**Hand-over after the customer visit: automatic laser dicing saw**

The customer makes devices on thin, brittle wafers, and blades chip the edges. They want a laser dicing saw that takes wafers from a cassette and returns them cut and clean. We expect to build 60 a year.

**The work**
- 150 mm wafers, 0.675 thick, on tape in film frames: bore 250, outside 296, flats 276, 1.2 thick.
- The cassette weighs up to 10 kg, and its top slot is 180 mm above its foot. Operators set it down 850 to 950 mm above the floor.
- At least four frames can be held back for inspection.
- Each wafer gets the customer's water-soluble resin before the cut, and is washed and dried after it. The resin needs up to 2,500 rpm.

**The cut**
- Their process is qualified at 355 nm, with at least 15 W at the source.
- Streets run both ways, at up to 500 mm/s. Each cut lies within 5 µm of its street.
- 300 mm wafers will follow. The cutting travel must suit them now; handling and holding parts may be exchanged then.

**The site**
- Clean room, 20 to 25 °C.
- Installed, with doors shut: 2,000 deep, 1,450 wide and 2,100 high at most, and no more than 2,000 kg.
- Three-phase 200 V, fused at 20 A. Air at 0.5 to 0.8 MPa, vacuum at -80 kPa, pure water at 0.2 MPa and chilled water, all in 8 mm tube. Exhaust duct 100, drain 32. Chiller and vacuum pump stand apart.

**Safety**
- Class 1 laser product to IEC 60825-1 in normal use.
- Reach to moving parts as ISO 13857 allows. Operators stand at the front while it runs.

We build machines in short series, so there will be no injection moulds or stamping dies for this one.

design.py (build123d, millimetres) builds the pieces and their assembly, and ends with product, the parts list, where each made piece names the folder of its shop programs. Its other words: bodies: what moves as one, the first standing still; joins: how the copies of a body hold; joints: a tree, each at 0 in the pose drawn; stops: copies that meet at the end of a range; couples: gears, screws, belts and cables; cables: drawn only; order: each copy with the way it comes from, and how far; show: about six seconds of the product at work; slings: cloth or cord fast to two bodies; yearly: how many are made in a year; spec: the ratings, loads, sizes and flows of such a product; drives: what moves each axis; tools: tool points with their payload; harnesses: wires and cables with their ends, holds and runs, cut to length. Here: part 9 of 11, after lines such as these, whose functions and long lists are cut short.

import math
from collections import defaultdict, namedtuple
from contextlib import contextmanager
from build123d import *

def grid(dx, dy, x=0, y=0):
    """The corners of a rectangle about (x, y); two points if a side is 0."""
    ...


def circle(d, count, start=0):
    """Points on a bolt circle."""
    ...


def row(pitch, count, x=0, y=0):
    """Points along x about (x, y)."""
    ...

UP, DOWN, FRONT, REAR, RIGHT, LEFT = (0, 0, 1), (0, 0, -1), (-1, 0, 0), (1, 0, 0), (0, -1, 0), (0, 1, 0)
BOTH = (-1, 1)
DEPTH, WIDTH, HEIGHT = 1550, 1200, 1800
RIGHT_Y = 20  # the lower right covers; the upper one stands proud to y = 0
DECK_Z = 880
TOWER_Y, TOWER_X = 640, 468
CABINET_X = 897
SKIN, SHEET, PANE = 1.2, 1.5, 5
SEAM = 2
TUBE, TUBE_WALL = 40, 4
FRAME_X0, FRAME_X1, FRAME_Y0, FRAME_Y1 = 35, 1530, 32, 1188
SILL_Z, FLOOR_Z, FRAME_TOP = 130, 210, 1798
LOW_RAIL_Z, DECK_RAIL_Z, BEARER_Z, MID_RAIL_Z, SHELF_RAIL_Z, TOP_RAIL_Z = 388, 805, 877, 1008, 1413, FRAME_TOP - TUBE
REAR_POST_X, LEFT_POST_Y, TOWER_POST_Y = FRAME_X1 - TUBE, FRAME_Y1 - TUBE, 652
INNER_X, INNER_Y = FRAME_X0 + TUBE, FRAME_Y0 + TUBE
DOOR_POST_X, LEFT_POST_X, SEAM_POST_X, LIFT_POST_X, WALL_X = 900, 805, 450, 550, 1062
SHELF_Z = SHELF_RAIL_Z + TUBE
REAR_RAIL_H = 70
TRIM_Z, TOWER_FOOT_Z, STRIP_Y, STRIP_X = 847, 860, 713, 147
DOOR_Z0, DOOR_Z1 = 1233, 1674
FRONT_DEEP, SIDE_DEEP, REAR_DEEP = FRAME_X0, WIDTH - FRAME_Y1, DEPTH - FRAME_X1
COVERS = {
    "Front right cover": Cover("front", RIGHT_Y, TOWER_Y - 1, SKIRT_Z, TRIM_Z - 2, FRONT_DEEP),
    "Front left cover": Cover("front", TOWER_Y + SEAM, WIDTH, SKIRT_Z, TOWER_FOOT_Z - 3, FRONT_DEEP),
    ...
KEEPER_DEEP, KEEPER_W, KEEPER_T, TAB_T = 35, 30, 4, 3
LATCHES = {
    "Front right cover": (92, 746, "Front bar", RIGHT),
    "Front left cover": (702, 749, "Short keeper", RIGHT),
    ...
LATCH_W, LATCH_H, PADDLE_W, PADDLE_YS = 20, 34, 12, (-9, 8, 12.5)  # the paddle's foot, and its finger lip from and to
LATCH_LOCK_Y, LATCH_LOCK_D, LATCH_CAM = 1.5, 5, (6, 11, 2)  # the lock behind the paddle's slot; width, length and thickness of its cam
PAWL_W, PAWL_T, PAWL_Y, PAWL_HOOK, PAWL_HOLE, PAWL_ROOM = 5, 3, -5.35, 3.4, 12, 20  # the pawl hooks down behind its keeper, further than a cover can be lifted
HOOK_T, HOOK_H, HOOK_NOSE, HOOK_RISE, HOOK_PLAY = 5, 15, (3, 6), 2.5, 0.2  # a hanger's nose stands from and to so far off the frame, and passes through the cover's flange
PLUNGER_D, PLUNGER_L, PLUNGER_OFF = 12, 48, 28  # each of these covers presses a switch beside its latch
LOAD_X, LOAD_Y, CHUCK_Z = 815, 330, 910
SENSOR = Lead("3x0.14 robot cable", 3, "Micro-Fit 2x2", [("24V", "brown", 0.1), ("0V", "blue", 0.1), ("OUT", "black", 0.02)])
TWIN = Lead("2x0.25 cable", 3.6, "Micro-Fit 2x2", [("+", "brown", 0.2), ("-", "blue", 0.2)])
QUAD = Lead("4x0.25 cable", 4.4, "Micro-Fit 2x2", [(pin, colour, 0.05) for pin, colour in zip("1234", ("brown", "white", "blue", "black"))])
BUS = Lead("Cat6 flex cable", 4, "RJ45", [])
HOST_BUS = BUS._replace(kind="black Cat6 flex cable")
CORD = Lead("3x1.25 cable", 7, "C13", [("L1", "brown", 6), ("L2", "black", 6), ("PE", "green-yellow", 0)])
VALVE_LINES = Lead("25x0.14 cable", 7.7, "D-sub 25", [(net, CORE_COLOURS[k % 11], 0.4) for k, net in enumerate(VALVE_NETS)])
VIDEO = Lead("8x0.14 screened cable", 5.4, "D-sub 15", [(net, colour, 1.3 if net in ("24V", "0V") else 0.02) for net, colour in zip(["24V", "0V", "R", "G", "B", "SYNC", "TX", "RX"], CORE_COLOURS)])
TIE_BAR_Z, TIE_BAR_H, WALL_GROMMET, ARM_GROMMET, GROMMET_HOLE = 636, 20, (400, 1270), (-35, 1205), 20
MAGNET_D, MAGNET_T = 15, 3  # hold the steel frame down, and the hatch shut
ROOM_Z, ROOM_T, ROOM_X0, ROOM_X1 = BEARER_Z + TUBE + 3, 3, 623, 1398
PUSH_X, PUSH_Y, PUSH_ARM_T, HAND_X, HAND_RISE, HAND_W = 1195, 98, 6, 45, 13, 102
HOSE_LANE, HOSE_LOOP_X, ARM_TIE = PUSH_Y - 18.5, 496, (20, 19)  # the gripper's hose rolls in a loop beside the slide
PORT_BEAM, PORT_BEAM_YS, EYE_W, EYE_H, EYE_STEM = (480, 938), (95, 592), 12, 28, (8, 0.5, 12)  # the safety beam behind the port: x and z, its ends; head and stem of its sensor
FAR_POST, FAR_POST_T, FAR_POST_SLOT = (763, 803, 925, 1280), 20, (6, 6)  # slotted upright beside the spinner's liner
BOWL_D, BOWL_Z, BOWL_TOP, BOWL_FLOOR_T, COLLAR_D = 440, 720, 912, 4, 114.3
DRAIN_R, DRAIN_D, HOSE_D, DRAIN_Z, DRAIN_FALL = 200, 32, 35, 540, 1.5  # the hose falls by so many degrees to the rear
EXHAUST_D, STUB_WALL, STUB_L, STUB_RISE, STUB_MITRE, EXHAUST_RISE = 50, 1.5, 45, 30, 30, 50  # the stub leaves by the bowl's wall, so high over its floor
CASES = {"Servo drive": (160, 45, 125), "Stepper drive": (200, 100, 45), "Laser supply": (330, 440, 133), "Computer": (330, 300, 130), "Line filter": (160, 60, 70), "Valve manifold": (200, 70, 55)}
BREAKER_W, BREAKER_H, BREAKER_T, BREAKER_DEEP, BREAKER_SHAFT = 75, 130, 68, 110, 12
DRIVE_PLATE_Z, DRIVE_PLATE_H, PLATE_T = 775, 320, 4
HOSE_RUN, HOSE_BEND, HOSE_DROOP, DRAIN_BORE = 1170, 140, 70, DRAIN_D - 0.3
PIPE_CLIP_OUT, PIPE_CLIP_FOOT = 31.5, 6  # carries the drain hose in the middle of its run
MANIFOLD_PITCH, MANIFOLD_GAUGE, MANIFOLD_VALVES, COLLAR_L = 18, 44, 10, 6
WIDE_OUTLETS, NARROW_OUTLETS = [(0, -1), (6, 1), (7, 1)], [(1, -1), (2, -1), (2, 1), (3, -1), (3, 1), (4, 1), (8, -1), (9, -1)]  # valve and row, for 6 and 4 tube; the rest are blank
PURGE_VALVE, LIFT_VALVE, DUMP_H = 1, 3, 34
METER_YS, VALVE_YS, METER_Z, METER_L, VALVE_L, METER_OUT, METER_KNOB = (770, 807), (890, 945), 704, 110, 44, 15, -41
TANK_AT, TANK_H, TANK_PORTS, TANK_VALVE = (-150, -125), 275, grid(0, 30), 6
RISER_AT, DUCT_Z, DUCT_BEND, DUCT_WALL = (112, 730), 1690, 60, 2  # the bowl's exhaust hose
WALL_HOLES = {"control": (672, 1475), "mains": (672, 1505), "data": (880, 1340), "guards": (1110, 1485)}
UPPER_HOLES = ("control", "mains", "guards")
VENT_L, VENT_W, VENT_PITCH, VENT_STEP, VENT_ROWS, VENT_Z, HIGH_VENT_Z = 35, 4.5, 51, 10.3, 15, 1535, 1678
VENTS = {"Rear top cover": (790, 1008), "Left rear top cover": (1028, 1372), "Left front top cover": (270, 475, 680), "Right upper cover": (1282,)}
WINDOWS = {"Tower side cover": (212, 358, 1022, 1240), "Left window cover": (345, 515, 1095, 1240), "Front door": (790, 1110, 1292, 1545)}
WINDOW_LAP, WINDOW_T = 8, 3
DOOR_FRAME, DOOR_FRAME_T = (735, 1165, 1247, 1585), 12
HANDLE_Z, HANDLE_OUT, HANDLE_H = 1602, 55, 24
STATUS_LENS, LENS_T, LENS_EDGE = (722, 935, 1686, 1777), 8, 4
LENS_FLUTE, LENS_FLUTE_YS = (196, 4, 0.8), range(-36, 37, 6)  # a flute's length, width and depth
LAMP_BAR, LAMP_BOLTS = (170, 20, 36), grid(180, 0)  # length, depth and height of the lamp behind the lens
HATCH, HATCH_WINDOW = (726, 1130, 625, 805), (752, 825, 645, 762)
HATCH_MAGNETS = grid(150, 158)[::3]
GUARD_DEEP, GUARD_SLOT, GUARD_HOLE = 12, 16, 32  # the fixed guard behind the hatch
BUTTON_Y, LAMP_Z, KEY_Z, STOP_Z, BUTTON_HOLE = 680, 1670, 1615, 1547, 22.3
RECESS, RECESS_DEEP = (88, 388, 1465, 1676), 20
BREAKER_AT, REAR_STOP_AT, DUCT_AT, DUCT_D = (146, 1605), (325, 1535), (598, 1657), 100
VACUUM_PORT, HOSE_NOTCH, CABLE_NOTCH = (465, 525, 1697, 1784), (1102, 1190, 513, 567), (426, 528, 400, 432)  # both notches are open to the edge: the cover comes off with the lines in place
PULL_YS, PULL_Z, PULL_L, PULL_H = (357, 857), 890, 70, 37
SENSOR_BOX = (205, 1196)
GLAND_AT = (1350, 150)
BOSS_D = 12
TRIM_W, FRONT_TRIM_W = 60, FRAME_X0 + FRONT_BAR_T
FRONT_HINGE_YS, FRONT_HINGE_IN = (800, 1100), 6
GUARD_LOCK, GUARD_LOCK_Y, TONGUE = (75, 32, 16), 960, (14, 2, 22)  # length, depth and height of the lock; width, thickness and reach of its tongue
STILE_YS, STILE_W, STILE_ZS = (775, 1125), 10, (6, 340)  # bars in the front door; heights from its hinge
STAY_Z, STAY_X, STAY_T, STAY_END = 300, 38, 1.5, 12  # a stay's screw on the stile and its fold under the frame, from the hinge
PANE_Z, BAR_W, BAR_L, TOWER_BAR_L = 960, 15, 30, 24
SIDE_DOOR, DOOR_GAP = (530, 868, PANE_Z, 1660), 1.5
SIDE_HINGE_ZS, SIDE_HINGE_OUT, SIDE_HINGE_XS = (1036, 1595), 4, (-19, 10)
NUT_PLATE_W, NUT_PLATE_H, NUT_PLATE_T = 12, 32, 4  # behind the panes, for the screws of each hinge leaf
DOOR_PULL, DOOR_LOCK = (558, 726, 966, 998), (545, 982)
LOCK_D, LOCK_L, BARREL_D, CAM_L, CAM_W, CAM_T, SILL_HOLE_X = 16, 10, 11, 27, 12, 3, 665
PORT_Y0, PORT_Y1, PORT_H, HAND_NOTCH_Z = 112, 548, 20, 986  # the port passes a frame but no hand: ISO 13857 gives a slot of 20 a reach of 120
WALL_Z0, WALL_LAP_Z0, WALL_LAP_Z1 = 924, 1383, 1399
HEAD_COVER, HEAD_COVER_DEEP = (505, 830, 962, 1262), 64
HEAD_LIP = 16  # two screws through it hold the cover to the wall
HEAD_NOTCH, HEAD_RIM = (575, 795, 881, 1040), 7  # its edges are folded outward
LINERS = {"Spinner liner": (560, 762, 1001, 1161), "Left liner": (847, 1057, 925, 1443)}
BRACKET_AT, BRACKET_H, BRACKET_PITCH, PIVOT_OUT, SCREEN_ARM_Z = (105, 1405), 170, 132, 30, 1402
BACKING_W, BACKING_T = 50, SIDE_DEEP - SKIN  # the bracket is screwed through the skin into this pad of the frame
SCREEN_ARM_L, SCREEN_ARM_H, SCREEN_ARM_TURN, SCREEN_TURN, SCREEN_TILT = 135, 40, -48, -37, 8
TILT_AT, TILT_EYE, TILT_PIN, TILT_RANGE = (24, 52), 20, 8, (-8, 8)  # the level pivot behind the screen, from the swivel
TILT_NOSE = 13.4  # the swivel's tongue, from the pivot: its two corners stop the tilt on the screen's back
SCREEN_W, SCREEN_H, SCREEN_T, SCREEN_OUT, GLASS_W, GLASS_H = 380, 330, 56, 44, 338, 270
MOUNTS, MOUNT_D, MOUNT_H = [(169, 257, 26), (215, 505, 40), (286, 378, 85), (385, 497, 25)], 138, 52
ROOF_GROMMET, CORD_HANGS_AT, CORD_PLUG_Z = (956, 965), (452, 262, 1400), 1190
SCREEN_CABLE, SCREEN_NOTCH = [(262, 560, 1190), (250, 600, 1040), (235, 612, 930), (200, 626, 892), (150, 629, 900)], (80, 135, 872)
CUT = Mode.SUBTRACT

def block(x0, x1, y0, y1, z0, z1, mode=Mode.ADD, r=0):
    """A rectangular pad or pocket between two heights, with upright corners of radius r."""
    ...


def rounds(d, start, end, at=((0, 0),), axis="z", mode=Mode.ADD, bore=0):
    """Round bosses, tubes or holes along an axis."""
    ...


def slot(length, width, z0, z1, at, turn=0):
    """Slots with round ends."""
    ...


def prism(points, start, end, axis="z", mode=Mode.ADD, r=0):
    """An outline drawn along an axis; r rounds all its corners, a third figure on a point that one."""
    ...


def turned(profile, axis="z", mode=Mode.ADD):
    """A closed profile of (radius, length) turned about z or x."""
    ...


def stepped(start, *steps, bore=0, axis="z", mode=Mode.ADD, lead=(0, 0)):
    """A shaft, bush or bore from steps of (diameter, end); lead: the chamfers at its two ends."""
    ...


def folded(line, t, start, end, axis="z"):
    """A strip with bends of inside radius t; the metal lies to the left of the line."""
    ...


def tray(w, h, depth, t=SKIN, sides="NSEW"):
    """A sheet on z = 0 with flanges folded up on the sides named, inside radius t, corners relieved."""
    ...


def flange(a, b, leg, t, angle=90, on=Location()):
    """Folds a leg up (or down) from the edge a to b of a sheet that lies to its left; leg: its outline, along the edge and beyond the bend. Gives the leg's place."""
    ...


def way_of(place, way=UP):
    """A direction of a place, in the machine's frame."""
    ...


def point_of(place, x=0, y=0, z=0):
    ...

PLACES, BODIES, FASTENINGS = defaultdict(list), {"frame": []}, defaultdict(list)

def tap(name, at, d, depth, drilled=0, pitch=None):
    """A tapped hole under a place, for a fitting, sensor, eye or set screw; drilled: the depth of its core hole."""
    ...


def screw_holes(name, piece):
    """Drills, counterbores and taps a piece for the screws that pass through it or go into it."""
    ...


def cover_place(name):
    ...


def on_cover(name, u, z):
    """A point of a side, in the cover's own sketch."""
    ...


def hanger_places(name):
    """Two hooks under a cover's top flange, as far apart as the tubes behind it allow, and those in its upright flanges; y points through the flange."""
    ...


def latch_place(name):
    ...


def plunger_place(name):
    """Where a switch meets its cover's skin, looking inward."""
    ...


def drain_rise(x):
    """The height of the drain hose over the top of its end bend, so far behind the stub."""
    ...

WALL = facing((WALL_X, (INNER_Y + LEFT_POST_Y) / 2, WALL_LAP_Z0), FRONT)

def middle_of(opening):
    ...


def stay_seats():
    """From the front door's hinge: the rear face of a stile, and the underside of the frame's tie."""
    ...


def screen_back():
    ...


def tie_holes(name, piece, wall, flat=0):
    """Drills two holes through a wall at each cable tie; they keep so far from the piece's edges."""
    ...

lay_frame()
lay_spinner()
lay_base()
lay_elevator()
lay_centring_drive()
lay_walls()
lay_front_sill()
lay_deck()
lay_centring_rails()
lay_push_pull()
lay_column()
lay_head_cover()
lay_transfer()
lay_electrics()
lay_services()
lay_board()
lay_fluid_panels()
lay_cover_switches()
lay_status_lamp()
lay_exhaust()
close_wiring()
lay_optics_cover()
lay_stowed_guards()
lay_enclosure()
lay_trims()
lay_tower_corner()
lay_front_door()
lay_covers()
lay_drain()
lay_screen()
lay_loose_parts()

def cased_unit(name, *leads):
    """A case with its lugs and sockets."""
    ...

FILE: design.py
def make_computer():
    with BuildPart() as computer:
        cased_unit("Computer", SENSOR, BUS, CORD, BUS, BUS, TWIN, VIDEO, SENSOR, VALVE_LINES, HOST_BUS, TWIN, QUAD)
        screw_holes("Computer", computer)
    return computer.part


def make_air_panel():
    with BuildPart() as air_panel:
        half = (MID_RAIL_Z - LOW_RAIL_Z + 30) / 2
        block(-45, 45, -half, half, 0, PLATE_T, r=4)
        rounds(28, 0, PLATE_T, [point_of(PLACES["Air panel"][0].inverse() * plunger_place("Left spinner cover"))[:2]], mode=CUT)
        screw_holes("Air panel", air_panel)
    return air_panel.part


def make_valve_manifold():
    """Up to two outlets a valve; air enters at the upper end and vacuum beside it."""
    with BuildPart() as valve_manifold:
        length, _, height = CASES["Valve manifold"]
        cased_unit("Valve manifold", VALVE_LINES, TWIN, TWIN, TWIN)
        for side in BOTH:
            block(-length / 2, length / 2, side * 6, side * length, height - COLLAR_L, height, CUT)
        stations = [x for x, _ in row(MANIFOLD_PITCH, MANIFOLD_VALVES)]
        for tube, outlets in ((6, WIDE_OUTLETS), (4, NARROW_OUTLETS)):
            rounds(tube + 5, height - COLLAR_L, height, [(stations[valve], side * MANIFOLD_GAUGE / 2) for valve, side in outlets], bore=tube)
        block(stations[LIFT_VALVE] - 8, stations[LIFT_VALVE] + 8, -6, 6, height, height + 14)  # the spinner lift's pilot check valves
        rounds(6, height + 14, height + 20, grid(8, 0, stations[LIFT_VALVE]))  # and its two meter-out throttles
        rounds(14, length / 2, length / 2 + COLLAR_L, grid(MANIFOLD_GAUGE, 0, 0, 27), "x", bore=8)
        rounds(10, height, height + 8, [row(MANIFOLD_PITCH, MANIFOLD_VALVES)[TANK_VALVE]])  # sets the resin tank's 0.2 MPa
        rounds(8, height, height + 10, [(stations[PURGE_VALVE], 0)])  # a needle with a lock nut sets the lens purge to 15 l/min
        screw_holes("Valve manifold", valve_manifold)
    return valve_manifold.part


def make_air_regulator():
    with BuildPart() as air_regulator:
        block(-35, 35, -20, 20, 0, 2)
        block(-20, 20, -20, 20, 0, 48)
        rounds(36, -100, 60, [(27, 0)], "y")
        block(-15, 15, -18, 18, 48, 48 + DUMP_H, r=3)  # the dump valve: without current it shuts the supply and vents the machine
        for side in BOTH:
            rounds(14, side * 20, side * (20 + COLLAR_L), [(0, 27)], "x", bore=8)
        screw_holes("Air regulator", air_regulator)
    return air_regulator.part


def make_rear_rail():
    """Closes the frame once the stages are in."""
    with BuildPart() as rear_rail:
        tray(LEFT_POST_Y - INNER_Y, REAR_RAIL_H, 25, PLATE_T, "EW")
        tap("Rear rail", PLACES["Rear rail"][1].inverse() * plunger_place("Rear drive cover") * Pos(0, 0, KEEPER_DEEP + PLATE_T - SKIN), PLUNGER_D, PLATE_T, pitch=1)
        rounds(PAWL_HOLE, 0, PLATE_T, [point_of(PLACES["Rear rail"][1].inverse() * latch_place("Rear drive cover"))[:2]], mode=CUT)
        tie_holes("Rear rail", rear_rail, PLATE_T, PLATE_T + 1.5)
        screw_holes("Rear rail", rear_rail)
    return rear_rail.part


def make_tank_cradle():
    with BuildPart() as tank_cradle:
        tray(125, 125, 35)
        screw_holes("Tank cradle", tank_cradle)
    return tank_cradle.part


def make_resin_tank():
    """Air presses the resin up the dip tube."""
    with BuildPart() as resin_tank:
        stepped(0, (105, 250), (60, TANK_H))
        rounds(102, 2, 248, mode=CUT)
        rounds(12, TANK_H, TANK_H + COLLAR_L, TANK_PORTS)
        rounds(6, 8, 248, TANK_PORTS[:1])
        rounds(4, 8, TANK_H + COLLAR_L, TANK_PORTS, mode=CUT)
        rounds(6, TANK_H - 8, TANK_H + COLLAR_L, TANK_PORTS, mode=CUT)
    return resin_tank.part


def make_pipe_clip():
    """An open ring on a foot."""
    with BuildPart() as pipe_clip:
        block(-8, 8, -11, 11, 0, PIPE_CLIP_OUT - 12)
        rounds(HOSE_D + 7, -8, 8, [(0, PIPE_CLIP_OUT)], "x")
        rounds(HOSE_D + 1, -8, 8, [(0, PIPE_CLIP_OUT)], "x", CUT)
        block(-8, 8, -13, 13, PIPE_CLIP_OUT, PIPE_CLIP_OUT + HOSE_D, CUT)
        screw_holes("Pipe clip", pipe_clip)
    return pipe_clip.part


def make_drain_hose():
    with BuildPart() as rib:
        turned([(HOSE_D / 2 - 0.5, -2), (HOSE_D / 2 + 1.8, -0.8), (HOSE_D / 2 + 1.8, 0.8), (HOSE_D / 2 - 0.5, 2)])
    with BuildPart() as drain_hose:
        rise, centre = BOWL_Z - 15 - DRAIN_Z, Pos(HOSE_RUN, 0, -HOSE_BEND)
        with BuildLine(Plane.XZ):
            crest = tuple((centre * Rot(0, DRAIN_FALL, 0) * Pos(0, 0, HOSE_BEND)).position)[::2]
            FilletPolyline((0, rise), (0, drain_rise(0)), crest, radius=100)
            droop = JernArc(crest, (1, -math.tan(math.radians(DRAIN_FALL))), HOSE_BEND, DRAIN_FALL - HOSE_DROOP)
            PolarLine(droop @ 1, 25, -HOSE_DROOP)
        with BuildSketch(Plane.XY.offset(rise)):
            Circle(HOSE_D / 2)
            Circle(DRAIN_BORE / 2, mode=CUT)
        sweep()
        with Locations(*[centre * Rot(0, turn, 0) * Pos(0, 0, HOSE_BEND) * Rot(0, 90, 0) for turn in range(3, HOSE_DROOP, 6)]):
            add(rib.part)
    return drain_hose.part


def make_drain_union():
    with BuildPart() as drain_union:
        stepped(-20, (DRAIN_BORE, 0), (40, 18), (44, 26), (62, 50), bore=26)
    return drain_union.part


# ---- Pieces: partitions, panes, covers and doors -------------------------------------------------------------------

def pad(opening, z0, z1, grow=0, mode=Mode.ADD, r=0, at=(0, 0)):
    """A rectangle of an opening's size."""
    w, h = (opening[1] - opening[0]) / 2 + grow, (opening[3] - opening[2]) / 2 + grow
    block(at[0] - w, at[0] + w, at[1] - h, at[1] + h, z0, z1, mode, r)


def cut_out(name, opening, r=1, deep=SKIN):
    pad(opening, 0, deep, mode=CUT, r=r, at=on_cover(name, *middle_of(opening)))


def hook_slots(name):
    """A slot in the top flange for each hanger's nose; in an upright flange it opens to the edge, lower down."""
    near, far = HOOK_NOSE[0] - HOOK_PLAY, HOOK_NOSE[1] + HOOK_PLAY
    for hook in hanger_places(name):
        at = cover_place(name).inverse() * hook
        down = -way_of(hook, REAR)[2]
        slots = [(down * (HOOK_RISE + 1) / 2, HOOK_T + HOOK_RISE + 1, near), (down * (HOOK_RISE + 0.5), HOOK_T + 1, -1)] if down else [(0, HOOK_T + 3, near)]
        for x, length, start in slots:
            with Locations(at * Pos(x, SKIN, -(start + far) / 2)):
                Box(length, 4 * SKIN, far - start, mode=CUT)


def cover_tray(name):
    """A cover with its latch hole, window and vents."""
    c = COVERS[name]
    tray(c.u1 - c.u0, c.z1 - c.z0, c.depth)
    if name in LATCHES:
        pad((0, LATCH_W, 0, LATCH_H), 0, SKIN, -1.8, CUT, at=on_cover(name, *LATCHES[name][:2]))
        hook_slots(name)
    if name in WINDOWS:
        cut_out(name, WINDOWS[name])
    if name in VENTS:
        with BuildSketch() as slots:
            with Locations(*[on_cover(name, u, HIGH_VENT_Z if c.side == "proud" else VENT_Z) for u in VENTS[name]]):
                with GridLocations(VENT_PITCH, VENT_STEP, 3, VENT_ROWS):
                    SlotOverall(VENT_L, VENT_W)
        extrude(slots.sketch, amount=SKIN, mode=CUT)


def on_wall(y0, y1, z0, z1, mode=Mode.ADD):
    middle = WALL.position
    block(middle.Y - y1, middle.Y - y0, z0 - middle.Z, z1 - middle.Z, 0, SHEET, mode)


def button_body(*front):
    """Contact block and threaded neck behind the panel, then the steps in front of it."""
    stepped(-32, (20, -12), (22, 0), *front)


def make_upper_wall():
    with BuildPart() as upper_wall:
        on_wall(INNER_Y + 2, LEFT_POST_Y - 2, WALL_LAP_Z0, FRAME_TOP - 1)
        on_wall(TOWER_POST_Y - 1, TOWER_POST_Y + TUBE + 1, WALL_LAP_Z0, SHELF_Z + 1, CUT)
        on_wall(INNER_Y, 285, WALL_LAP_Z0, SHELF_RAIL_Z + 1, CUT)
        rounds(EXHAUST_D + 2 * DUCT_WALL + 1, 0, SHEET, [(WALL.position.Y - RISER_AT[1], DUCT_Z - WALL_LAP_Z0)], mode=CUT)
        rounds(GROMMET_HOLE, 0, SHEET, [(WALL.position.Y - y, z - WALL_LAP_Z0) for y, z in map(WALL_HOLES.get, UPPER_HOLES)], mode=CUT)
        screw_holes("Upper wall", upper_wall)
    return upper_wall.part


def make_lower_wall():
    with BuildPart() as lower_wall:
        on_wall(INNER_Y + 2, LEFT_POST_Y - 2, WALL_Z0, WALL_LAP_Z1)
        on_wall(HEAD_COVER[0] + 4, HEAD_COVER[1] - 4, WALL_Z0, HEAD_COVER[3] - 1, CUT)
        on_wall(INNER_Y, LOAD_Y + HAND_W / 2 + 8, WALL_Z0, HAND_NOTCH_Z, CUT)
        rounds(GROMMET_HOLE, 0, SHEET, [(WALL.position.Y - y, z - WALL_LAP_Z0) for y, z in (WALL_GROMMET, WALL_HOLES["data"])], mode=CUT)
        tie_holes("Lower wall", lower_wall, SHEET)
        screw_holes("Lower wall", lower_wall)
    return lower_wall.part

def make_head_cover():
    with BuildPart() as head_cover:
        tray(HEAD_COVER[1] - HEAD_COVER[0], HEAD_COVER[3] - HEAD_COVER[2], HEAD_COVER_DEEP, sides="NEW")
        half, top = (HEAD_COVER[1] - HEAD_COVER[0]) / 2 - 2 * SKIN, (HEAD_COVER[3] - HEAD_COVER[2]) / 2
        block(-half, half, top - SKIN, top, HEAD_COVER_DEEP - 10, HEAD_COVER_DEEP, CUT)
        folded([(top, HEAD_COVER_DEEP - 12), (top, HEAD_COVER_DEEP - SKIN), (top + HEAD_LIP, HEAD_COVER_DEEP - SKIN)], SKIN, -half, half, "x")
        screw_holes("Head cover", head_cover)
        x, y = (a - b for a, b in zip(middle_of(HEAD_NOTCH), middle_of(HEAD_COVER)))
        pad(HEAD_NOTCH, 0, SKIN, mode=CUT, at=(x, y))
        (x0, _), (x1, _), lintel = *grid(HEAD_NOTCH[1] - HEAD_NOTCH[0], 0, x), HEAD_NOTCH[3] - middle_of(HEAD_COVER)[1]
        for a, b in (((x0, -top), (x0, lintel - HEAD_RIM - 4)), ((x0 + 2, lintel), (x1 - 2, lintel))):
            flange(a, b, [(math.dist(a, b), HEAD_RIM, 2), (0, HEAD_RIM, 2)], SKIN, -90)
    return head_cover.part


def make_spinner_liner():
    with BuildPart() as spinner_liner:
        pad(LINERS["Spinner liner"], 0, SKIN, r=2)
        screw_holes("Spinner liner", spinner_liner)
    return spinner_liner.part


def make_left_liner():
    with BuildPart() as left_liner:
        pad(LINERS["Left liner"], 0, SKIN, r=2)
        screw_holes("Left liner", left_liner)
    return left_liner.part


def liner_post_section():
    half, (wide, deep) = (FAR_POST[1] - FAR_POST[0]) / 2, FAR_POST_SLOT
    slots = [(x + side * wide / 2, FAR_POST_T - down) for x, _ in grid(22, 0) for side, down in ((-1, 0), (-1, deep), (1, deep), (1, 0))]
    return [p[::-1] for p in [(half, 0), (-half, 0), (-half, FAR_POST_T), *slots, (half, FAR_POST_T)]]


def make_liner_post():
    with BuildPart() as liner_post:
        half = (FAR_POST[3] - FAR_POST[2]) / 2
        prism(liner_post_section(), -half, half, "y")
        screw_holes("Liner post", liner_post)
    return liner_post.part


def make_side_partition():
    with BuildPart() as side_partition:
        start = TOWER_X + PANE + BAR_W + 1
        block(0, WALL_X - 3 - start, 0, TOP_RAIL_Z - 1 - SHELF_RAIL_Z, 0, SKIN)
        block(0, DOOR_POST_X - 1 - start, 0, HEIGHT - PANE - 1 - SHELF_RAIL_Z, 0, SKIN)
        screw_holes("Side partition", side_partition)
    return side_partition.part


def make_side_sill():
    with BuildPart() as side_sill:
        inner = INNER_Y + SHEET - RIGHT_Y
        folded([(inner, -26), (inner, 0), (0, 0), (0, DECK_Z + 3 - PANE_Z)], SHEET, SHEET, CABINET_X - 1 - TOWER_X - SHEET, "x")
        wide, deep = inner - 4 * SHEET - 1, PANE_Z - ROOM_Z + ROOM_T - 2 * SHEET  # its front end is folded down
        flange((SHEET, (inner + wide) / 2), (SHEET, (inner - wide) / 2), [(wide, deep), (0, deep)], SHEET, -90, Pos(0, 0, -SHEET))
        block(64, 112, 9, 26, -SHEET, 0, CUT, r=2)  # takes the lock's cam
        rounds(10, -SHEET, 0, [(SILL_HOLE_X - TOWER_X - SHEET, 22)], mode=CUT)  # for the door switch's lead
        screw_holes("Side sill", side_sill)
    return side_sill.part


def make_front_sill():
    with BuildPart() as front_sill:
        folded([(48, -12), (48, 0), (0, 0), (0, DECK_Z + ROOM_T + 2 - ROOM_Z)], SHEET, RIGHT_Y - TOWER_Y + 1, -SEAM, "-y")
        block(HOSE_LOOP_X - 8 - TOWER_X, 48, HOSE_LANE - 6 - RIGHT_Y, HOSE_LANE + 9 - RIGHT_Y, -12, 0, CUT)  # for the loop of the gripper's hose
        for eye in PLACES["Port sensor"]:
            tap("Front sill", PLACES["Front sill"][0].inverse() * eye, EYE_STEM[0], SHEET, pitch=EYE_STEM[1])
        screw_holes("Front sill", front_sill)
    return front_sill.part


def make_sill_post():
    with BuildPart() as sill_post:
        rounds(BOSS_D, 0, ROOM_Z - ROOM_T - SHEET - DECK_RAIL_Z - TUBE)
        screw_holes("Sill post", sill_post)
    return sill_post.part


def make_port_sensor():
    """Sender and receiver face each other along the port."""
    d, _, length = EYE_STEM
    with BuildPart() as port_sensor:
        stepped(-length, (d, 6), (EYE_W, EYE_H))
        prism(circle((d + 2) / math.cos(math.pi / 6), 6), 0, d / 2)
        rounds(5, -EYE_W / 2, 1.5 - EYE_W / 2, [(PORT_BEAM[1] - ROOM_Z + ROOM_T, 0)], "y", CUT)
    return port_sensor.part


def make_door_switch():
    """A sprung bolt holds the door's tongue in the slot until the solenoid draws it."""
    with BuildPart() as door_switch:
        (length, deep, high), (wide, t, _) = GUARD_LOCK, TONGUE
        block(-length / 2, length / 2, -deep / 2, deep / 2, 0, high, r=2)
        block(-wide / 2 - 1.5, wide / 2 + 1.5, -deep / 2, deep / 2 - 4, 6, high - 2, CUT)
        screw_holes("Door switch", door_switch)
    return door_switch.part


def make_lock_tongue():
    with BuildPart() as lock_tongue:
        wide, t, reach = TONGUE
        folded([(reach + 16, -10), (0, -10), (0, 0), (-16, 0)], t, -wide / 2, wide / 2, "-y")
        block(reach + 4, reach + 11, -3.5, 3.5, -14, -8, CUT)
    return lock_tongue.part


def make_sill_switch():
    with BuildPart() as sill_switch:
        block(-18, 18, -10, 10, 0, 16, r=2)
        screw_holes("Sill switch", sill_switch)
    return sill_switch.part


def make_switch_cover():
    with BuildPart() as switch_cover:
        tray(250, 34, 35)
        block(-123, -74, 13, 20, 0, 35, CUT)  # clears the lock's nut and cam
        block(-68, -18, 10, 20, 10, 35, CUT)
    return switch_cover.part


def make_front_pane():
    with BuildPart() as front_pane:
        block(0, PANE, 0, TOWER_Y - RIGHT_Y, 0, HEIGHT - PANE - PANE_Z)
        block(0, PANE, INNER_Y + 3 - RIGHT_Y, TOWER_Y - RIGHT_Y, ROOM_Z - ROOM_T + 1 - PANE_Z, 0)
        block(0, PANE, PORT_Y0 - RIGHT_Y, PORT_Y1 - RIGHT_Y, *[PORT_BEAM[1] + side * PORT_H / 2 - PANE_Z for side in BOTH], CUT)
    return front_pane.part


def make_side_pane():
    with BuildPart() as side_pane:
        start = TOWER_X + PANE
        block(0, CABINET_X - 1 - start, 0, PANE, 0, HEIGHT - PANE - PANE_Z)
        block(SIDE_DOOR[0] - start, SIDE_DOOR[1] - start, 0, PANE, 0, SIDE_DOOR[3] - PANE_Z, CUT)
        screw_holes("Side pane", side_pane)
    return side_pane.part


def make_roof_pane():
    with BuildPart() as roof_pane:
        block(0, CABINET_X - 1 - TOWER_X, 0, TOWER_POST_Y - 1 - RIGHT_Y, 0, PANE)
    return roof_pane.part


def make_corner_bar():
    with BuildPart() as corner_bar:
        block(0, BAR_W, 0, BAR_W, 0, HEIGHT - PANE - PANE_Z)
    return corner_bar.part


def make_tower_bar():
    with BuildPart() as tower_bar:
        block(0, BAR_W, 0, TOWER_BAR_L, 0, HEIGHT - PANE - PANE_Z)
        screw_holes("Tower bar", tower_bar)
    return tower_bar.part


def make_post_bar():
    with BuildPart() as post_bar:
        block(0, BAR_W, 0, BAR_L, 0, HEIGHT - PANE - PANE_Z)
        block(BAR_W - 4, BAR_W, 0, FRAME_Y0 - RIGHT_Y - PANE + 1, 0, HEIGHT, CUT)
        screw_holes("Post bar", post_bar)
    return post_bar.part


def make_side_door():
    with BuildPart() as side_door:
        pad(SIDE_DOOR, -PANE, 0, -DOOR_GAP)
        x, z = middle_of(SIDE_DOOR)
        rounds(LOCK_D + 0.3, -PANE, 0, [(DOOR_LOCK[0] - x, DOOR_LOCK[1] - z)], mode=CUT)
        screw_holes("Side door", side_door)
    return side_door.part


def make_door_pull():
    with BuildPart() as door_pull:
        pad(DOOR_PULL, 0, 3, r=3)
        prism([(-60, -10), (60, -10), (60, 30), (-60, 30)], -5, 5, "-y", r=14)
        prism([(-50, 3), (50, 3), (50, 22), (-50, 22)], -5, 5, "-y", CUT, r=7)
        pad(DOOR_PULL, -10, 0, mode=CUT)
    return door_pull.part


def make_door_lock():
    with BuildPart() as door_lock:
        stepped(-LOCK_L, (LOCK_D, 0), (22, 3), (17, 7), bore=BARREL_D + 0.1)
    return door_lock.part


def make_lock_barrel():
    """With its key in; a square carries the cam."""
    with BuildPart() as lock_barrel:
        stepped(-LOCK_L - 0.5, (BARREL_D, 7), (14, 8))
        block(-3.5, 3.5, -3.5, 3.5, -LOCK_L - 0.4 - CAM_T / 2, 0)
        block(-1, 1, -4, 4, 8, 14)
        rounds(20, -1, 1, [(0, 22)], "x", bore=6)
        screw_holes("Lock barrel", lock_barrel)
    return lock_barrel.part


def make_lock_cam():
    with BuildPart() as lock_cam:
        block(-CAM_W / 2, CAM_W / 2, -CAM_L, CAM_W / 2, -CAM_T, 0, r=4)
        block(-3.55, 3.55, -3.55, 3.55, -CAM_T / 2, 0, CUT)
        screw_holes("Lock cam", lock_cam)
    return lock_cam.part


def make_door_lock_nut():
    with BuildPart() as door_lock_nut:
        prism(circle(22, 6, 30), 0, 3)
        rounds(LOCK_D, 0, 3, mode=CUT)
    return door_lock_nut.part


def make_switch_actuator():
    with BuildPart() as switch_actuator:
        block(-18, 18, -6.5, 6.5, 0, 5, r=2)
    return switch_actuator.part


def make_cover_switch():
    with BuildPart() as cover_switch:
        seat = KEEPER_DEEP - SKIN
        stepped(0, (6, 6), (PLUNGER_D, PLUNGER_L - 4), (PLUNGER_D - 2, PLUNGER_L), lead=(1, 0))
        prism(circle(18, 6), seat - 4, seat)
    return cover_switch.part


def make_nut_plate():
    with BuildPart() as nut_plate:
        block(-NUT_PLATE_W / 2, NUT_PLATE_W / 2, -NUT_PLATE_H / 2, NUT_PLATE_H / 2, 0, NUT_PLATE_T, r=3)
        screw_holes("Nut plate", nut_plate)
    return nut_plate.part


def make_side_hinge():
    with BuildPart() as side_hinge:
        rounds(8, -6, 6)
        rounds(4, -18, 18)
        block(0, 18, 1, SIDE_HINGE_OUT, -6, 6)
        block(5, 18, 1, SIDE_HINGE_OUT, -18, 18)
        screw_holes("Side hinge", side_hinge)
    return side_hinge.part


def make_side_hinge_leaf():
    with BuildPart() as side_hinge_leaf:
        block(-28, -5, 1, SIDE_HINGE_OUT, -18, 18)
        for z0, z1 in ((-18, -6.05), (6.05, 18)):
            rounds(8, z0, z1)
            block(-6, 0, 1, SIDE_HINGE_OUT, z0, z1)
        rounds(4.06, -18, 18, mode=CUT)
        screw_holes("Side hinge leaf", side_hinge_leaf)
    return side_hinge_leaf.part


def make_right_trim():
    with BuildPart() as right_trim:
        tray(TOWER_X - 1 - FRONT_TRIM_W - SEAM, TRIM_W, DECK_Z - TRIM_Z, sides="NS")
    return right_trim.part


def make_left_trim():
    with BuildPart() as left_trim:
        tray(TOWER_X - 1 - FRONT_TRIM_W - SEAM, TRIM_W, DECK_Z - TRIM_Z, sides="NS")
        block(-205, -105, -25, -15, 0, SKIN, CUT, r=2)  # the screen's cable passes here
        block(*[x - (FRONT_TRIM_W + SEAM + TOWER_X - 1) / 2 for x in SCREEN_NOTCH[:2]], -TRIM_W, -TRIM_W / 3, DECK_Z - SCREEN_NOTCH[2], TRIM_W, CUT)
    return left_trim.part


def make_front_trim():
    with BuildPart() as front_trim:
        tray(FRONT_TRIM_W, TOWER_Y - 1 - RIGHT_Y, DECK_Z - TRIM_Z, sides="NW")
        block(-6, 6, 152, 170, 0, SKIN, CUT)  # window of the cassette sensor
    return front_trim.part


def make_long_boss():
    with BuildPart() as long_boss:
        rounds(BOSS_D, 0, FRONT_DEEP - SKIN)
        screw_holes("Long boss", long_boss)
    return long_boss.part


def make_short_boss():
    with BuildPart() as short_boss:
        rounds(BOSS_D, 0, SIDE_DEEP - SKIN)
        screw_holes("Short boss", short_boss)
    return short_boss.part


def make_tower_corner():
    with BuildPart() as tower_corner:
        strip, height = STRIP_Y - TOWER_Y, HEIGHT - TOWER_FOOT_Z
        folded([(FRONT_DEEP, strip), (0, strip), (0, 0), (STRIP_X, 0), (STRIP_X, SIDE_DEEP - 1)], SKIN, 0, height)
        rounds(BUTTON_HOLE, 0, SKIN, [(BUTTON_Y - TOWER_Y, z - TOWER_FOOT_Z) for z in (LAMP_Z, KEY_Z, STOP_Z)], "x", CUT)
        rounds(6, 0, SKIN, [(z - TOWER_FOOT_Z, x) for x, z in ((33, 1468), (33, 1312), (114, 1312))], "y", CUT)  # spare holes for another bracket
        block(*SCREEN_NOTCH[:2], 0, SKIN, 0, SCREEN_NOTCH[2] - TOWER_FOOT_Z, CUT)  # for the screen's cable
        screw_holes("Tower corner", tower_corner)
    return tower_corner.part


def make_bracket_backing():
    with BuildPart() as bracket_backing:
        block(-BACKING_W / 2, BACKING_W / 2, -BRACKET_H / 2, BRACKET_H / 2, 0, BACKING_T)
        screw_holes("Bracket backing", bracket_backing)
    return bracket_backing.part


def make_power_lamp():
    with BuildPart() as power_lamp:
        button_body((28, 3), (22, 10))
    return power_lamp.part


def make_key_switch():
    with BuildPart() as key_switch:
        button_body((28, 3), (21, 11))
        block(-1, 1, -5, 5, 5, 11, CUT)
    return key_switch.part


def make_stop_button():
    with BuildPart() as stop_button:
        button_body((29, 10), (20, 20), (36, 34))
        fillet(stop_button.edges().sort_by(Axis.Z)[-1], 5)
    return stop_button.part


def make_stop_guard():
    with BuildPart() as stop_guard:
        stepped(0, (68, 46), bore=BUTTON_HOLE)
        rounds(62, 2, 46, mode=CUT)
        block(-40, 40, -15, 15, 16, 46, CUT)
    return stop_guard.part


def make_button_nut():
    with BuildPart() as button_nut:
        rounds(29, 0, 6, bore=22)
    return button_nut.part


def make_front_right_cover():
    with BuildPart() as front_right_cover:
        cover_tray("Front right cover")
        screw_holes("Front right cover", front_right_cover)
    return front_right_cover.part


def make_front_left_cover():
    with BuildPart() as front_left_cover:
        cover_tray("Front left cover")
        cut_out("Front left cover", HATCH)
    return front_left_cover.part


def make_hatch_ring():
    with BuildPart() as hatch_ring:
        pad(HATCH, 0, SKIN, 8)
        block(-186, 186, -80, 80, 0, SKIN, CUT)
        rounds(MAGNET_D + 8, 0, SKIN, HATCH_MAGNETS)
        rounds(MAGNET_D + 0.1, 0, SKIN, HATCH_MAGNETS, mode=CUT)
    return hatch_ring.part


def make_hatch_guard():
    """Shuts the hatch off from the spinner's lift: only fingers pass, to the knobs of the flow meters."""
    with BuildPart() as hatch_guard:
        y, z = middle_of(HATCH)
        tray(HATCH[1] - HATCH[0] + 8, HATCH[3] - HATCH[2] + 8, GUARD_DEEP)
        slot(METER_L - 10, GUARD_SLOT, 0, SKIN, [(y - at, METER_Z - z) for at in METER_YS], 90)
        rounds(GUARD_HOLE, 0, SKIN, [(y - at, METER_Z + METER_KNOB - z) for at in METER_YS], mode=CUT)
    return hatch_guard.part


def make_hatch():
    with BuildPart() as hatch:
        pad(HATCH, 0, SKIN, -DOOR_GAP, r=1)
        (y, z), (window_y, window_z) = middle_of(HATCH), middle_of(HATCH_WINDOW)
        pad(HATCH_WINDOW, 0, SKIN, mode=CUT, r=1, at=(window_y - y, window_z - z))
    return hatch.part


def make_hatch_window():
    with BuildPart() as hatch_window:
        pad(HATCH_WINDOW, 0, WINDOW_T, WINDOW_LAP)
    return hatch_window.part


def make_tower_lower_panel():
    with BuildPart() as tower_lower_panel:
        cover_tray("Tower lower panel")
    return tower_lower_panel.part


def make_tower_top_panel():
    with BuildPart() as tower_top_panel:
        cover_tray("Tower top panel")
        pad(STATUS_LENS, 0, SKIN, -WINDOW_LAP, CUT, r=2, at=on_cover("Tower top panel", *middle_of(STATUS_LENS)))
    return tower_top_panel.part


def make_status_lens(fluted=True):
    """Opal and fluted, so that the lamp lights all of it."""
    with BuildPart() as status_lens:
        pad(STATUS_LENS, 0, LENS_T)
        chamfer(status_lens.edges().group_by(Axis.Z)[-1], LENS_EDGE)
        if fluted:
            slot(*LENS_FLUTE[:2], LENS_T - LENS_FLUTE[2], LENS_T, [(0, y) for y in LENS_FLUTE_YS])
    return status_lens.part


def make_status_lamp():
    with BuildPart() as status_lamp:
        length, deep, high = LAMP_BAR
        block(-length / 2, length / 2, -deep / 2, deep / 2, 0, high, r=2)
        block(-length / 2 - 10, length / 2 + 10, -deep / 2, deep / 2, 0, 3, r=2)
        for x, _ in row(length / 3, 3):
            block(x - 25, x + 25, deep / 2, deep / 2 + 2, 6, high - 4)
        screw_holes("Status lamp", status_lamp)
    return status_lamp.part


def make_tower_side_cover():
    with BuildPart() as tower_side_cover:
        cover_tray("Tower side cover")
    return tower_side_cover.part


def make_tower_window():
    with BuildPart() as tower_window:
        pad(WINDOWS["Tower side cover"], 0, WINDOW_T, WINDOW_LAP)
    return tower_window.part


def make_right_front_cover():
    with BuildPart() as right_front_cover:
        cover_tray("Right front cover")
    return right_front_cover.part


def make_right_lower_cover():
    with BuildPart() as right_lower_cover:
        cover_tray("Right lower cover")
    return right_lower_cover.part


def make_right_upper_cover():
    with BuildPart() as right_upper_cover:
        cover_tray("Right upper cover")
    return right_upper_cover.part


def make_rear_bottom_cover():
    with BuildPart() as rear_bottom_cover:
        cover_tray("Rear bottom cover")
    return rear_bottom_cover.part


def make_rear_drive_cover():
    with BuildPart() as rear_drive_cover:
        cover_tray("Rear drive cover")
        cut_out("Rear drive cover", HOSE_NOTCH, deep=REAR_DEEP)
        cut_out("Rear drive cover", CABLE_NOTCH, r=6, deep=REAR_DEEP)
        for y in PULL_YS:
            pad((0, PULL_L, 0, PULL_H), 0, SKIN, -2.9, CUT, at=on_cover("Rear drive cover", y, PULL_Z))
    return rear_drive_cover.part


def make_cover_pull():
    with BuildPart() as cover_pull:
        pad((0, PULL_L, 0, PULL_H), 0, 2, r=3)
        pad((0, PULL_L, 0, PULL_H), -15, 0, -3)
        pad((0, PULL_L, 0, PULL_H), -13, 2, -5, CUT, r=2)
    return cover_pull.part


def make_rear_laser_cover():
    with BuildPart() as rear_laser_cover:
        cover_tray("Rear laser cover")
    return rear_laser_cover.part


def make_rear_top_cover():
    with BuildPart() as rear_top_cover:
        cover_tray("Rear top cover")
        cut_out("Rear top cover", RECESS)
        cut_out("Rear top cover", VACUUM_PORT)
        cut_out("Rear top cover", (DUCT_AT[0] - 65, DUCT_AT[0] + 65, DUCT_AT[1] - 74, DUCT_AT[1] + 88), r=64)
    return rear_top_cover.part


def make_switch_recess():
    with BuildPart() as switch_recess:
        tray(RECESS[1] - RECESS[0] + 2 * SKIN, RECESS[3] - RECESS[2] + 2 * SKIN, RECESS_DEEP)
        y, z = middle_of(RECESS)
        rounds(BUTTON_HOLE, 0, SKIN, [(at[0] - y, at[1] - z) for at in (BREAKER_AT, REAR_STOP_AT)], mode=CUT)
        screw_holes("Switch recess", switch_recess)
    return switch_recess.part


def make_breaker_plate():
    with BuildPart() as breaker_plate:
        block(-52, 52, -52, 52, 0, 12, r=3)
        rounds(88, 12, 16)
        rounds(BREAKER_SHAFT + 0.1, 0, 16, mode=CUT)
        screw_holes("Breaker plate", breaker_plate)
    return breaker_plate.part


def make_breaker_handle():
    with BuildPart() as breaker_handle:
        stepped(-20, (BREAKER_SHAFT, 16), (60, 22), lead=(2, 0))
        block(-48, 30, -8, 8, 22, 42, r=4)
    return breaker_handle.part


def make_left_rear_bottom_cover():
    with BuildPart() as left_rear_bottom_cover:
        cover_tray("Left rear bottom cover")
    return left_rear_bottom_cover.part


def make_left_rear_middle_cover():
    with BuildPart() as left_rear_middle_cover:
        cover_tray("Left rear middle cover")
    return left_rear_middle_cover.part


def make_left_rear_top_cover():
    with BuildPart() as left_rear_top_cover:
        cover_tray("Left rear top cover")
    return left_rear_top_cover.part


def make_left_front_bottom_cover():
    with BuildPart() as left_front_bottom_cover:
        cover_tray("Left front bottom cover")
    return left_front_bottom_cover.part


def make_left_spinner_cover():
    with BuildPart() as left_spinner_cover:
        cover_tray("Left spinner cover")
        cut_out("Left spinner cover", (800, 818, 656, 802), r=4)  # finger slot
    return left_spinner_cover.part


def make_left_window_cover():
    with BuildPart() as left_window_cover:
        cover_tray("Left window cover")
    return left_window_cover.part


def make_left_window():
    with BuildPart() as left_window:
        pad(WINDOWS["Left window cover"], 0, WINDOW_T, WINDOW_LAP)
    return left_window.part


def make_left_sensor_cover():
    with BuildPart() as left_sensor_cover:
        cover_tray("Left sensor cover")
        rounds(16, 0, SKIN, [on_cover("Left sensor cover", *SENSOR_BOX)], mode=CUT)
        screw_holes("Left sensor cover", left_sensor_cover)
    return left_sensor_cover.part


def make_sensor_box():
    with BuildPart() as sensor_box:
        block(-55, 55, -37, 37, 0, 62, r=2)
        screw_holes("Sensor box", sensor_box)
    return sensor_box.part


def make_left_front_top_cover():
    with BuildPart() as left_front_top_cover:
        cover_tray("Left front top cover")
    return left_front_top_cover.part


def make_cover_latch():
    """Bezel, paddle and pawl are one moulding. A lock ties the paddle to the bezel's floor until a blade in its slot gives it a quarter turn; drawn out by its lip, the paddle then tips on its web and lifts the pawl."""
    with BuildPart() as cover_latch:
        bezel, half, (foot, lip, top), catch = (0, LATCH_W, 0, LATCH_H), PADDLE_W / 2, PADDLE_YS, -KEEPER_DEEP - KEEPER_T - 0.05
        pad(bezel, 0, 1.5, r=1.5)
        chamfer(cover_latch.edges().group_by(Axis.Z)[-1], 0.7)
        pad(bezel, -7, 0, -2)
        pad(bezel, -5.5, 1.5, -3.5, CUT, r=0.5)
        block(-half, half, foot, 1, -7, -5.5, CUT)
        for side in BOTH:  # barbs behind the skin
            wall = side * (LATCH_W / 2 - 2)
            prism([(-SKIN - 0.05, wall), (-SKIN - 0.05, wall + side * 0.55), (-4.5, wall)], -4, 4, "y")
        block(-half, half, 3 - LATCH_H / 2, foot, -2, -0.8)
        prism([(foot, -2), (foot, 1), (lip - 2, 1), (lip, -0.8), (lip, 3), (top, 1.5), (top, -2)], -half, half, "x")
        slot(11, 2.4, -1.2, 1, [(0, LATCH_LOCK_Y)], 90)
        rounds(LATCH_LOCK_D, -7, -2, [(0, LATCH_LOCK_Y)])
        wide, long, thick = LATCH_CAM
        block(-wide / 2, wide / 2, LATCH_LOCK_Y - wide / 2, LATCH_LOCK_Y - wide / 2 + long, -7 - thick, -7, r=1)
        tip, hook = catch - 3, PAWL_Y - PAWL_HOOK
        prism([(PAWL_Y, -2), (PAWL_Y, catch), (hook, catch), (hook, catch - 0.5), (hook + 1.4, tip), (PAWL_Y + PAWL_T, tip), (PAWL_Y + PAWL_T, -2)], -PAWL_W / 2, PAWL_W / 2, "x")
    return cover_latch.part


def make_front_roof():
    with BuildPart() as front_roof:
        block(0.5, CABINET_X - 1 - FRAME_X0, 0.5, FRAME_Y1 - 0.5 - TOWER_POST_Y, 0, SHEET)
        block(3 - FRAME_X0, STRIP_X - 3 - FRAME_X0, 3 - SIDE_DEEP, STRIP_Y - 3 - TOWER_POST_Y, 0, SHEET)
        screw_holes("Front roof", front_roof)
    return front_roof.part


def make_rear_roof():
    with BuildPart() as rear_roof:
        block(0, FRAME_X1 - 0.5 - CABINET_X, 0.5, FRAME_Y1 - 0.5 - FRAME_Y0, 0, SHEET)
        for d, (x, y) in ((32, GLAND_AT), (GROMMET_HOLE, ROOF_GROMMET)):
            rounds(d, 0, SHEET, [(x - CABINET_X, y - FRAME_Y0)], mode=CUT)
        screw_holes("Rear roof", rear_roof)
    return rear_roof.part


def make_supply_gland():
    with BuildPart() as supply_gland:
        stepped(-10, (32, 0), (42, 25))
        rounds(30, -45, 0, [(0, 15.5)], "x")
    return supply_gland.part


def make_gland_nut():
    with BuildPart() as gland_nut:
        prism(circle(47, 6), -7, 0)
        rounds(32, -7, 0, mode=CUT)
    return gland_nut.part


def make_front_door():
    with BuildPart() as front_door:
        cover_tray("Front door")
        for y in FRONT_HINGE_YS:
            x, low = on_cover("Front door", y, DOOR_Z0)
            block(x - 26, x + 26, low, low + 2 * SKIN, 0, FRONT_DEEP, CUT)
        block(-WIDTH, WIDTH, low, low + 12, FRONT_DEEP - 2, FRONT_DEEP, CUT)  # clears the frame as it swings
        screw_holes("Front door", front_door)
    return front_door.part


def make_window_frame():
    with BuildPart() as window_frame:
        pad(DOOR_FRAME, 0, DOOR_FRAME_T, r=4)
        chamfer(window_frame.edges().group_by(Axis.Z)[-1], 2)
        pad(WINDOWS["Front door"], 0, DOOR_FRAME_T, mode=CUT, r=4, at=(0, middle_of(WINDOWS["Front door"])[1] - middle_of(DOOR_FRAME)[1]))
        screw_holes("Window frame", window_frame)
    return window_frame.part


def make_door_window():
    with BuildPart() as door_window:
        pad(WINDOWS["Front door"], 0, WINDOW_T, WINDOW_LAP)
    return door_window.part


def make_door_handle():
    with BuildPart() as door_handle:
        half = (DOOR_FRAME[1] - DOOR_FRAME[0]) / 2
        prism([(-half, -40), (half, -40), (half, HANDLE_OUT), (-half, HANDLE_OUT)], -HANDLE_H / 2, HANDLE_H / 2, "-y", r=30)
        prism([(25 - half, -20), (half - 25, -20), (half - 25, HANDLE_OUT - 18), (25 - half, HANDLE_OUT - 18)], -HANDLE_H / 2, HANDLE_H / 2, "-y", CUT, r=12)
        fillet(door_handle.edges().filter_by(Plane.XZ), 5)
        block(-half, half, -HANDLE_H, HANDLE_H, -40, 0, CUT)
        screw_holes("Door handle", door_handle)
    return door_handle.part


def make_door_stile():
    """Welded along a hinge's leaf, it carries the hinge's torque and the stay."""
    with BuildPart() as door_stile:
        face, _ = stay_seats()
        block(face - STILE_W, face, -STILE_W / 2, STILE_W / 2, *STILE_ZS)
        screw_holes("Door stile", door_stile)
    return door_stile.part


def make_door_stay():
    """It hangs in a loop behind the shut door, and is taut when the door lies level."""
    with BuildPart() as door_stay:
        face, top = stay_seats()
        r, t, end = (STAY_X - face) / 2 - 2, STAY_T, STAY_X + 2 * STAY_END
        low = (STAY_Z + top + STAY_X - face - (4 - math.pi) * r - math.hypot(STAY_X + STAY_Z, top - face)) / 2
        prism([(face, STAY_Z + STAY_END), (face, low, r), (STAY_X + t, low, r), (STAY_X + t, top - t), (end, top - t), (end, top), (STAY_X, top, t),
               (STAY_X, low + t, r - t), (face + t, low + t, r - t), (face + t, STAY_Z + STAY_END)], -STILE_W / 2, STILE_W / 2, "-y")
        screw_holes("Door stay", door_stay)
    return door_stay.part


def make_front_hinge():
    with BuildPart() as front_hinge:
        back, half = FRAME_X0 - FRONT_HINGE_IN, FRONT_HINGE_IN - SKIN
        rounds(9, -10, 10, axis="y")
        rounds(4, -20, 20, axis="y")
        block(0, back, -10, 10, -half, 3)
        block(back - 6, back, -24, 24, -half, 18)
        screw_holes("Front hinge", front_hinge)
    return front_hinge.part


def make_front_hinge_leaf():
    with BuildPart() as front_hinge_leaf:
        face = SKIN - FRONT_HINGE_IN
        block(face, face + 2.5, -20, 20, 6, 40)
        for y0, y1 in ((-20, -10.05), (10.05, 20)):
            rounds(9, y0, y1, axis="y")
            block(face, face + 2.5, y0, y1, 0, 6)
        rounds(4.04, -20, 20, axis="y", mode=CUT)
    return front_hinge_leaf.part


def make_screen_bracket():
    with BuildPart() as screen_bracket:
        half, drop = BRACKET_H / 2, SCREEN_ARM_Z - BRACKET_AT[1]
        with BuildSketch():
            Ellipse(29, 1.8 * half)
            Rectangle(60, BRACKET_H, mode=Mode.INTERSECT)
        extrude(amount=14)
        chamfer(screen_bracket.edges().group_by(Axis.Z)[-1], 4)
        block(-14, 14, drop - 48, drop, 0, PIVOT_OUT)
        rounds(28, drop - 48, drop, [(PIVOT_OUT, 0)], "y")
        rounds(12, drop, drop + SCREEN_ARM_H, [(PIVOT_OUT, 0)], "y")
        screw_holes("Screen bracket", screen_bracket)
    return screen_bracket.part


def make_screen_arm():
    with BuildPart() as screen_arm:
        ends = [(0, 0), (SCREEN_ARM_L, 0)]
        block(0, SCREEN_ARM_L, -10, 10, 3, SCREEN_ARM_H - 3)
        rounds(28, 0, SCREEN_ARM_H, ends)
        rounds(12.04, 0, SCREEN_ARM_H, ends, mode=CUT)
    return screen_arm.part


def make_screen_swivel():
    with BuildPart() as screen_swivel:
        x, z = TILT_AT
        rounds(12, 0, SCREEN_ARM_H)
        block(-14, 13, -14, 14, SCREEN_ARM_H, 88, r=4)
        with Locations(Pos(x, 0, z) * Rot(0, -SCREEN_TILT, 0)):
            Box(2 * TILT_NOSE, 12, TILT_EYE)
        rounds(TILT_PIN, -12, 12, [(z, x)], "y")
    return screen_swivel.part


def make_screen_tilter():
    with BuildPart() as screen_tilter:
        x, z = TILT_AT
        block(x, SCREEN_OUT, -12, 12, z - TILT_EYE / 2, z + TILT_EYE / 2)
        rounds(TILT_EYE, -12, 12, [(z, x)], "y")
        rounds(TILT_PIN + 0.04, -12, 12, [(z, x)], "y", CUT)
        with Locations(screen_back()):
            Box(95, 115, 3, align=(Align.CENTER, Align.CENTER, Align.MAX))
            Box(95, 130, 10, align=(Align.CENTER, Align.CENTER, Align.MIN), mode=CUT)
        with Locations(Pos(x, 0, z) * Rot(0, -SCREEN_TILT, 0)):
            Box(2 * TILT_EYE, 12, TILT_EYE + 6, mode=CUT)
        screw_holes("Screen tilter", screen_tilter)
    return screen_tilter.part


def make_screen():
    with BuildPart() as screen:
        for z, inset, r in ((0, 55, 20), (24, 0, 12)):
            with BuildSketch(Plane.XY.offset(z)):
                RectangleRounded(SCREEN_W - 2 * inset, SCREEN_H - 2 * inset, r)
        loft()
        pad((0, SCREEN_W, 0, SCREEN_H), 24, SCREEN_T, r=12)
        fillet(screen.edges().group_by(Axis.Z)[-1], 5)
        pad((0, GLASS_W, 0, GLASS_H), SCREEN_T - 4, SCREEN_T, mode=CUT, at=(0, 6))
        slot(70, 2, SCREEN_T - 1.5, SCREEN_T, [p for y in (-151, -146, -141) for p in grid(250, 0, 0, y)])  # loudspeakers
        rounds(6, SCREEN_T - 1, SCREEN_T + 1, row(16, 5, 0, -146))
        screw_holes("Screen", screen)
    return screen.part


def make_screen_glass():
    with BuildPart() as screen_glass:
        pad((0, GLASS_W, 0, GLASS_H), SCREEN_T - 4, SCREEN_T - 2, at=(0, 6))
    return screen_glass.part

def make_isolating_mount():
    """A domed cap over a rubber pad."""
    with BuildPart() as isolating_mount:
        r = MOUNT_D / 2
        turned([(0, 0), (r - 4, 0), (r - 4, 7), (r, 7), (r, 11), (r - 2, 14), (r - 2, MOUNT_H - 12), (25, MOUNT_H - 4), (25, MOUNT_H), (0, MOUNT_H)])
        fillet(isolating_mount.edges().filter_by(GeomType.CIRCLE).filter_by_position(Axis.Z, MOUNT_H - 13, MOUNT_H - 11), 9)
    return isolating_mount.part
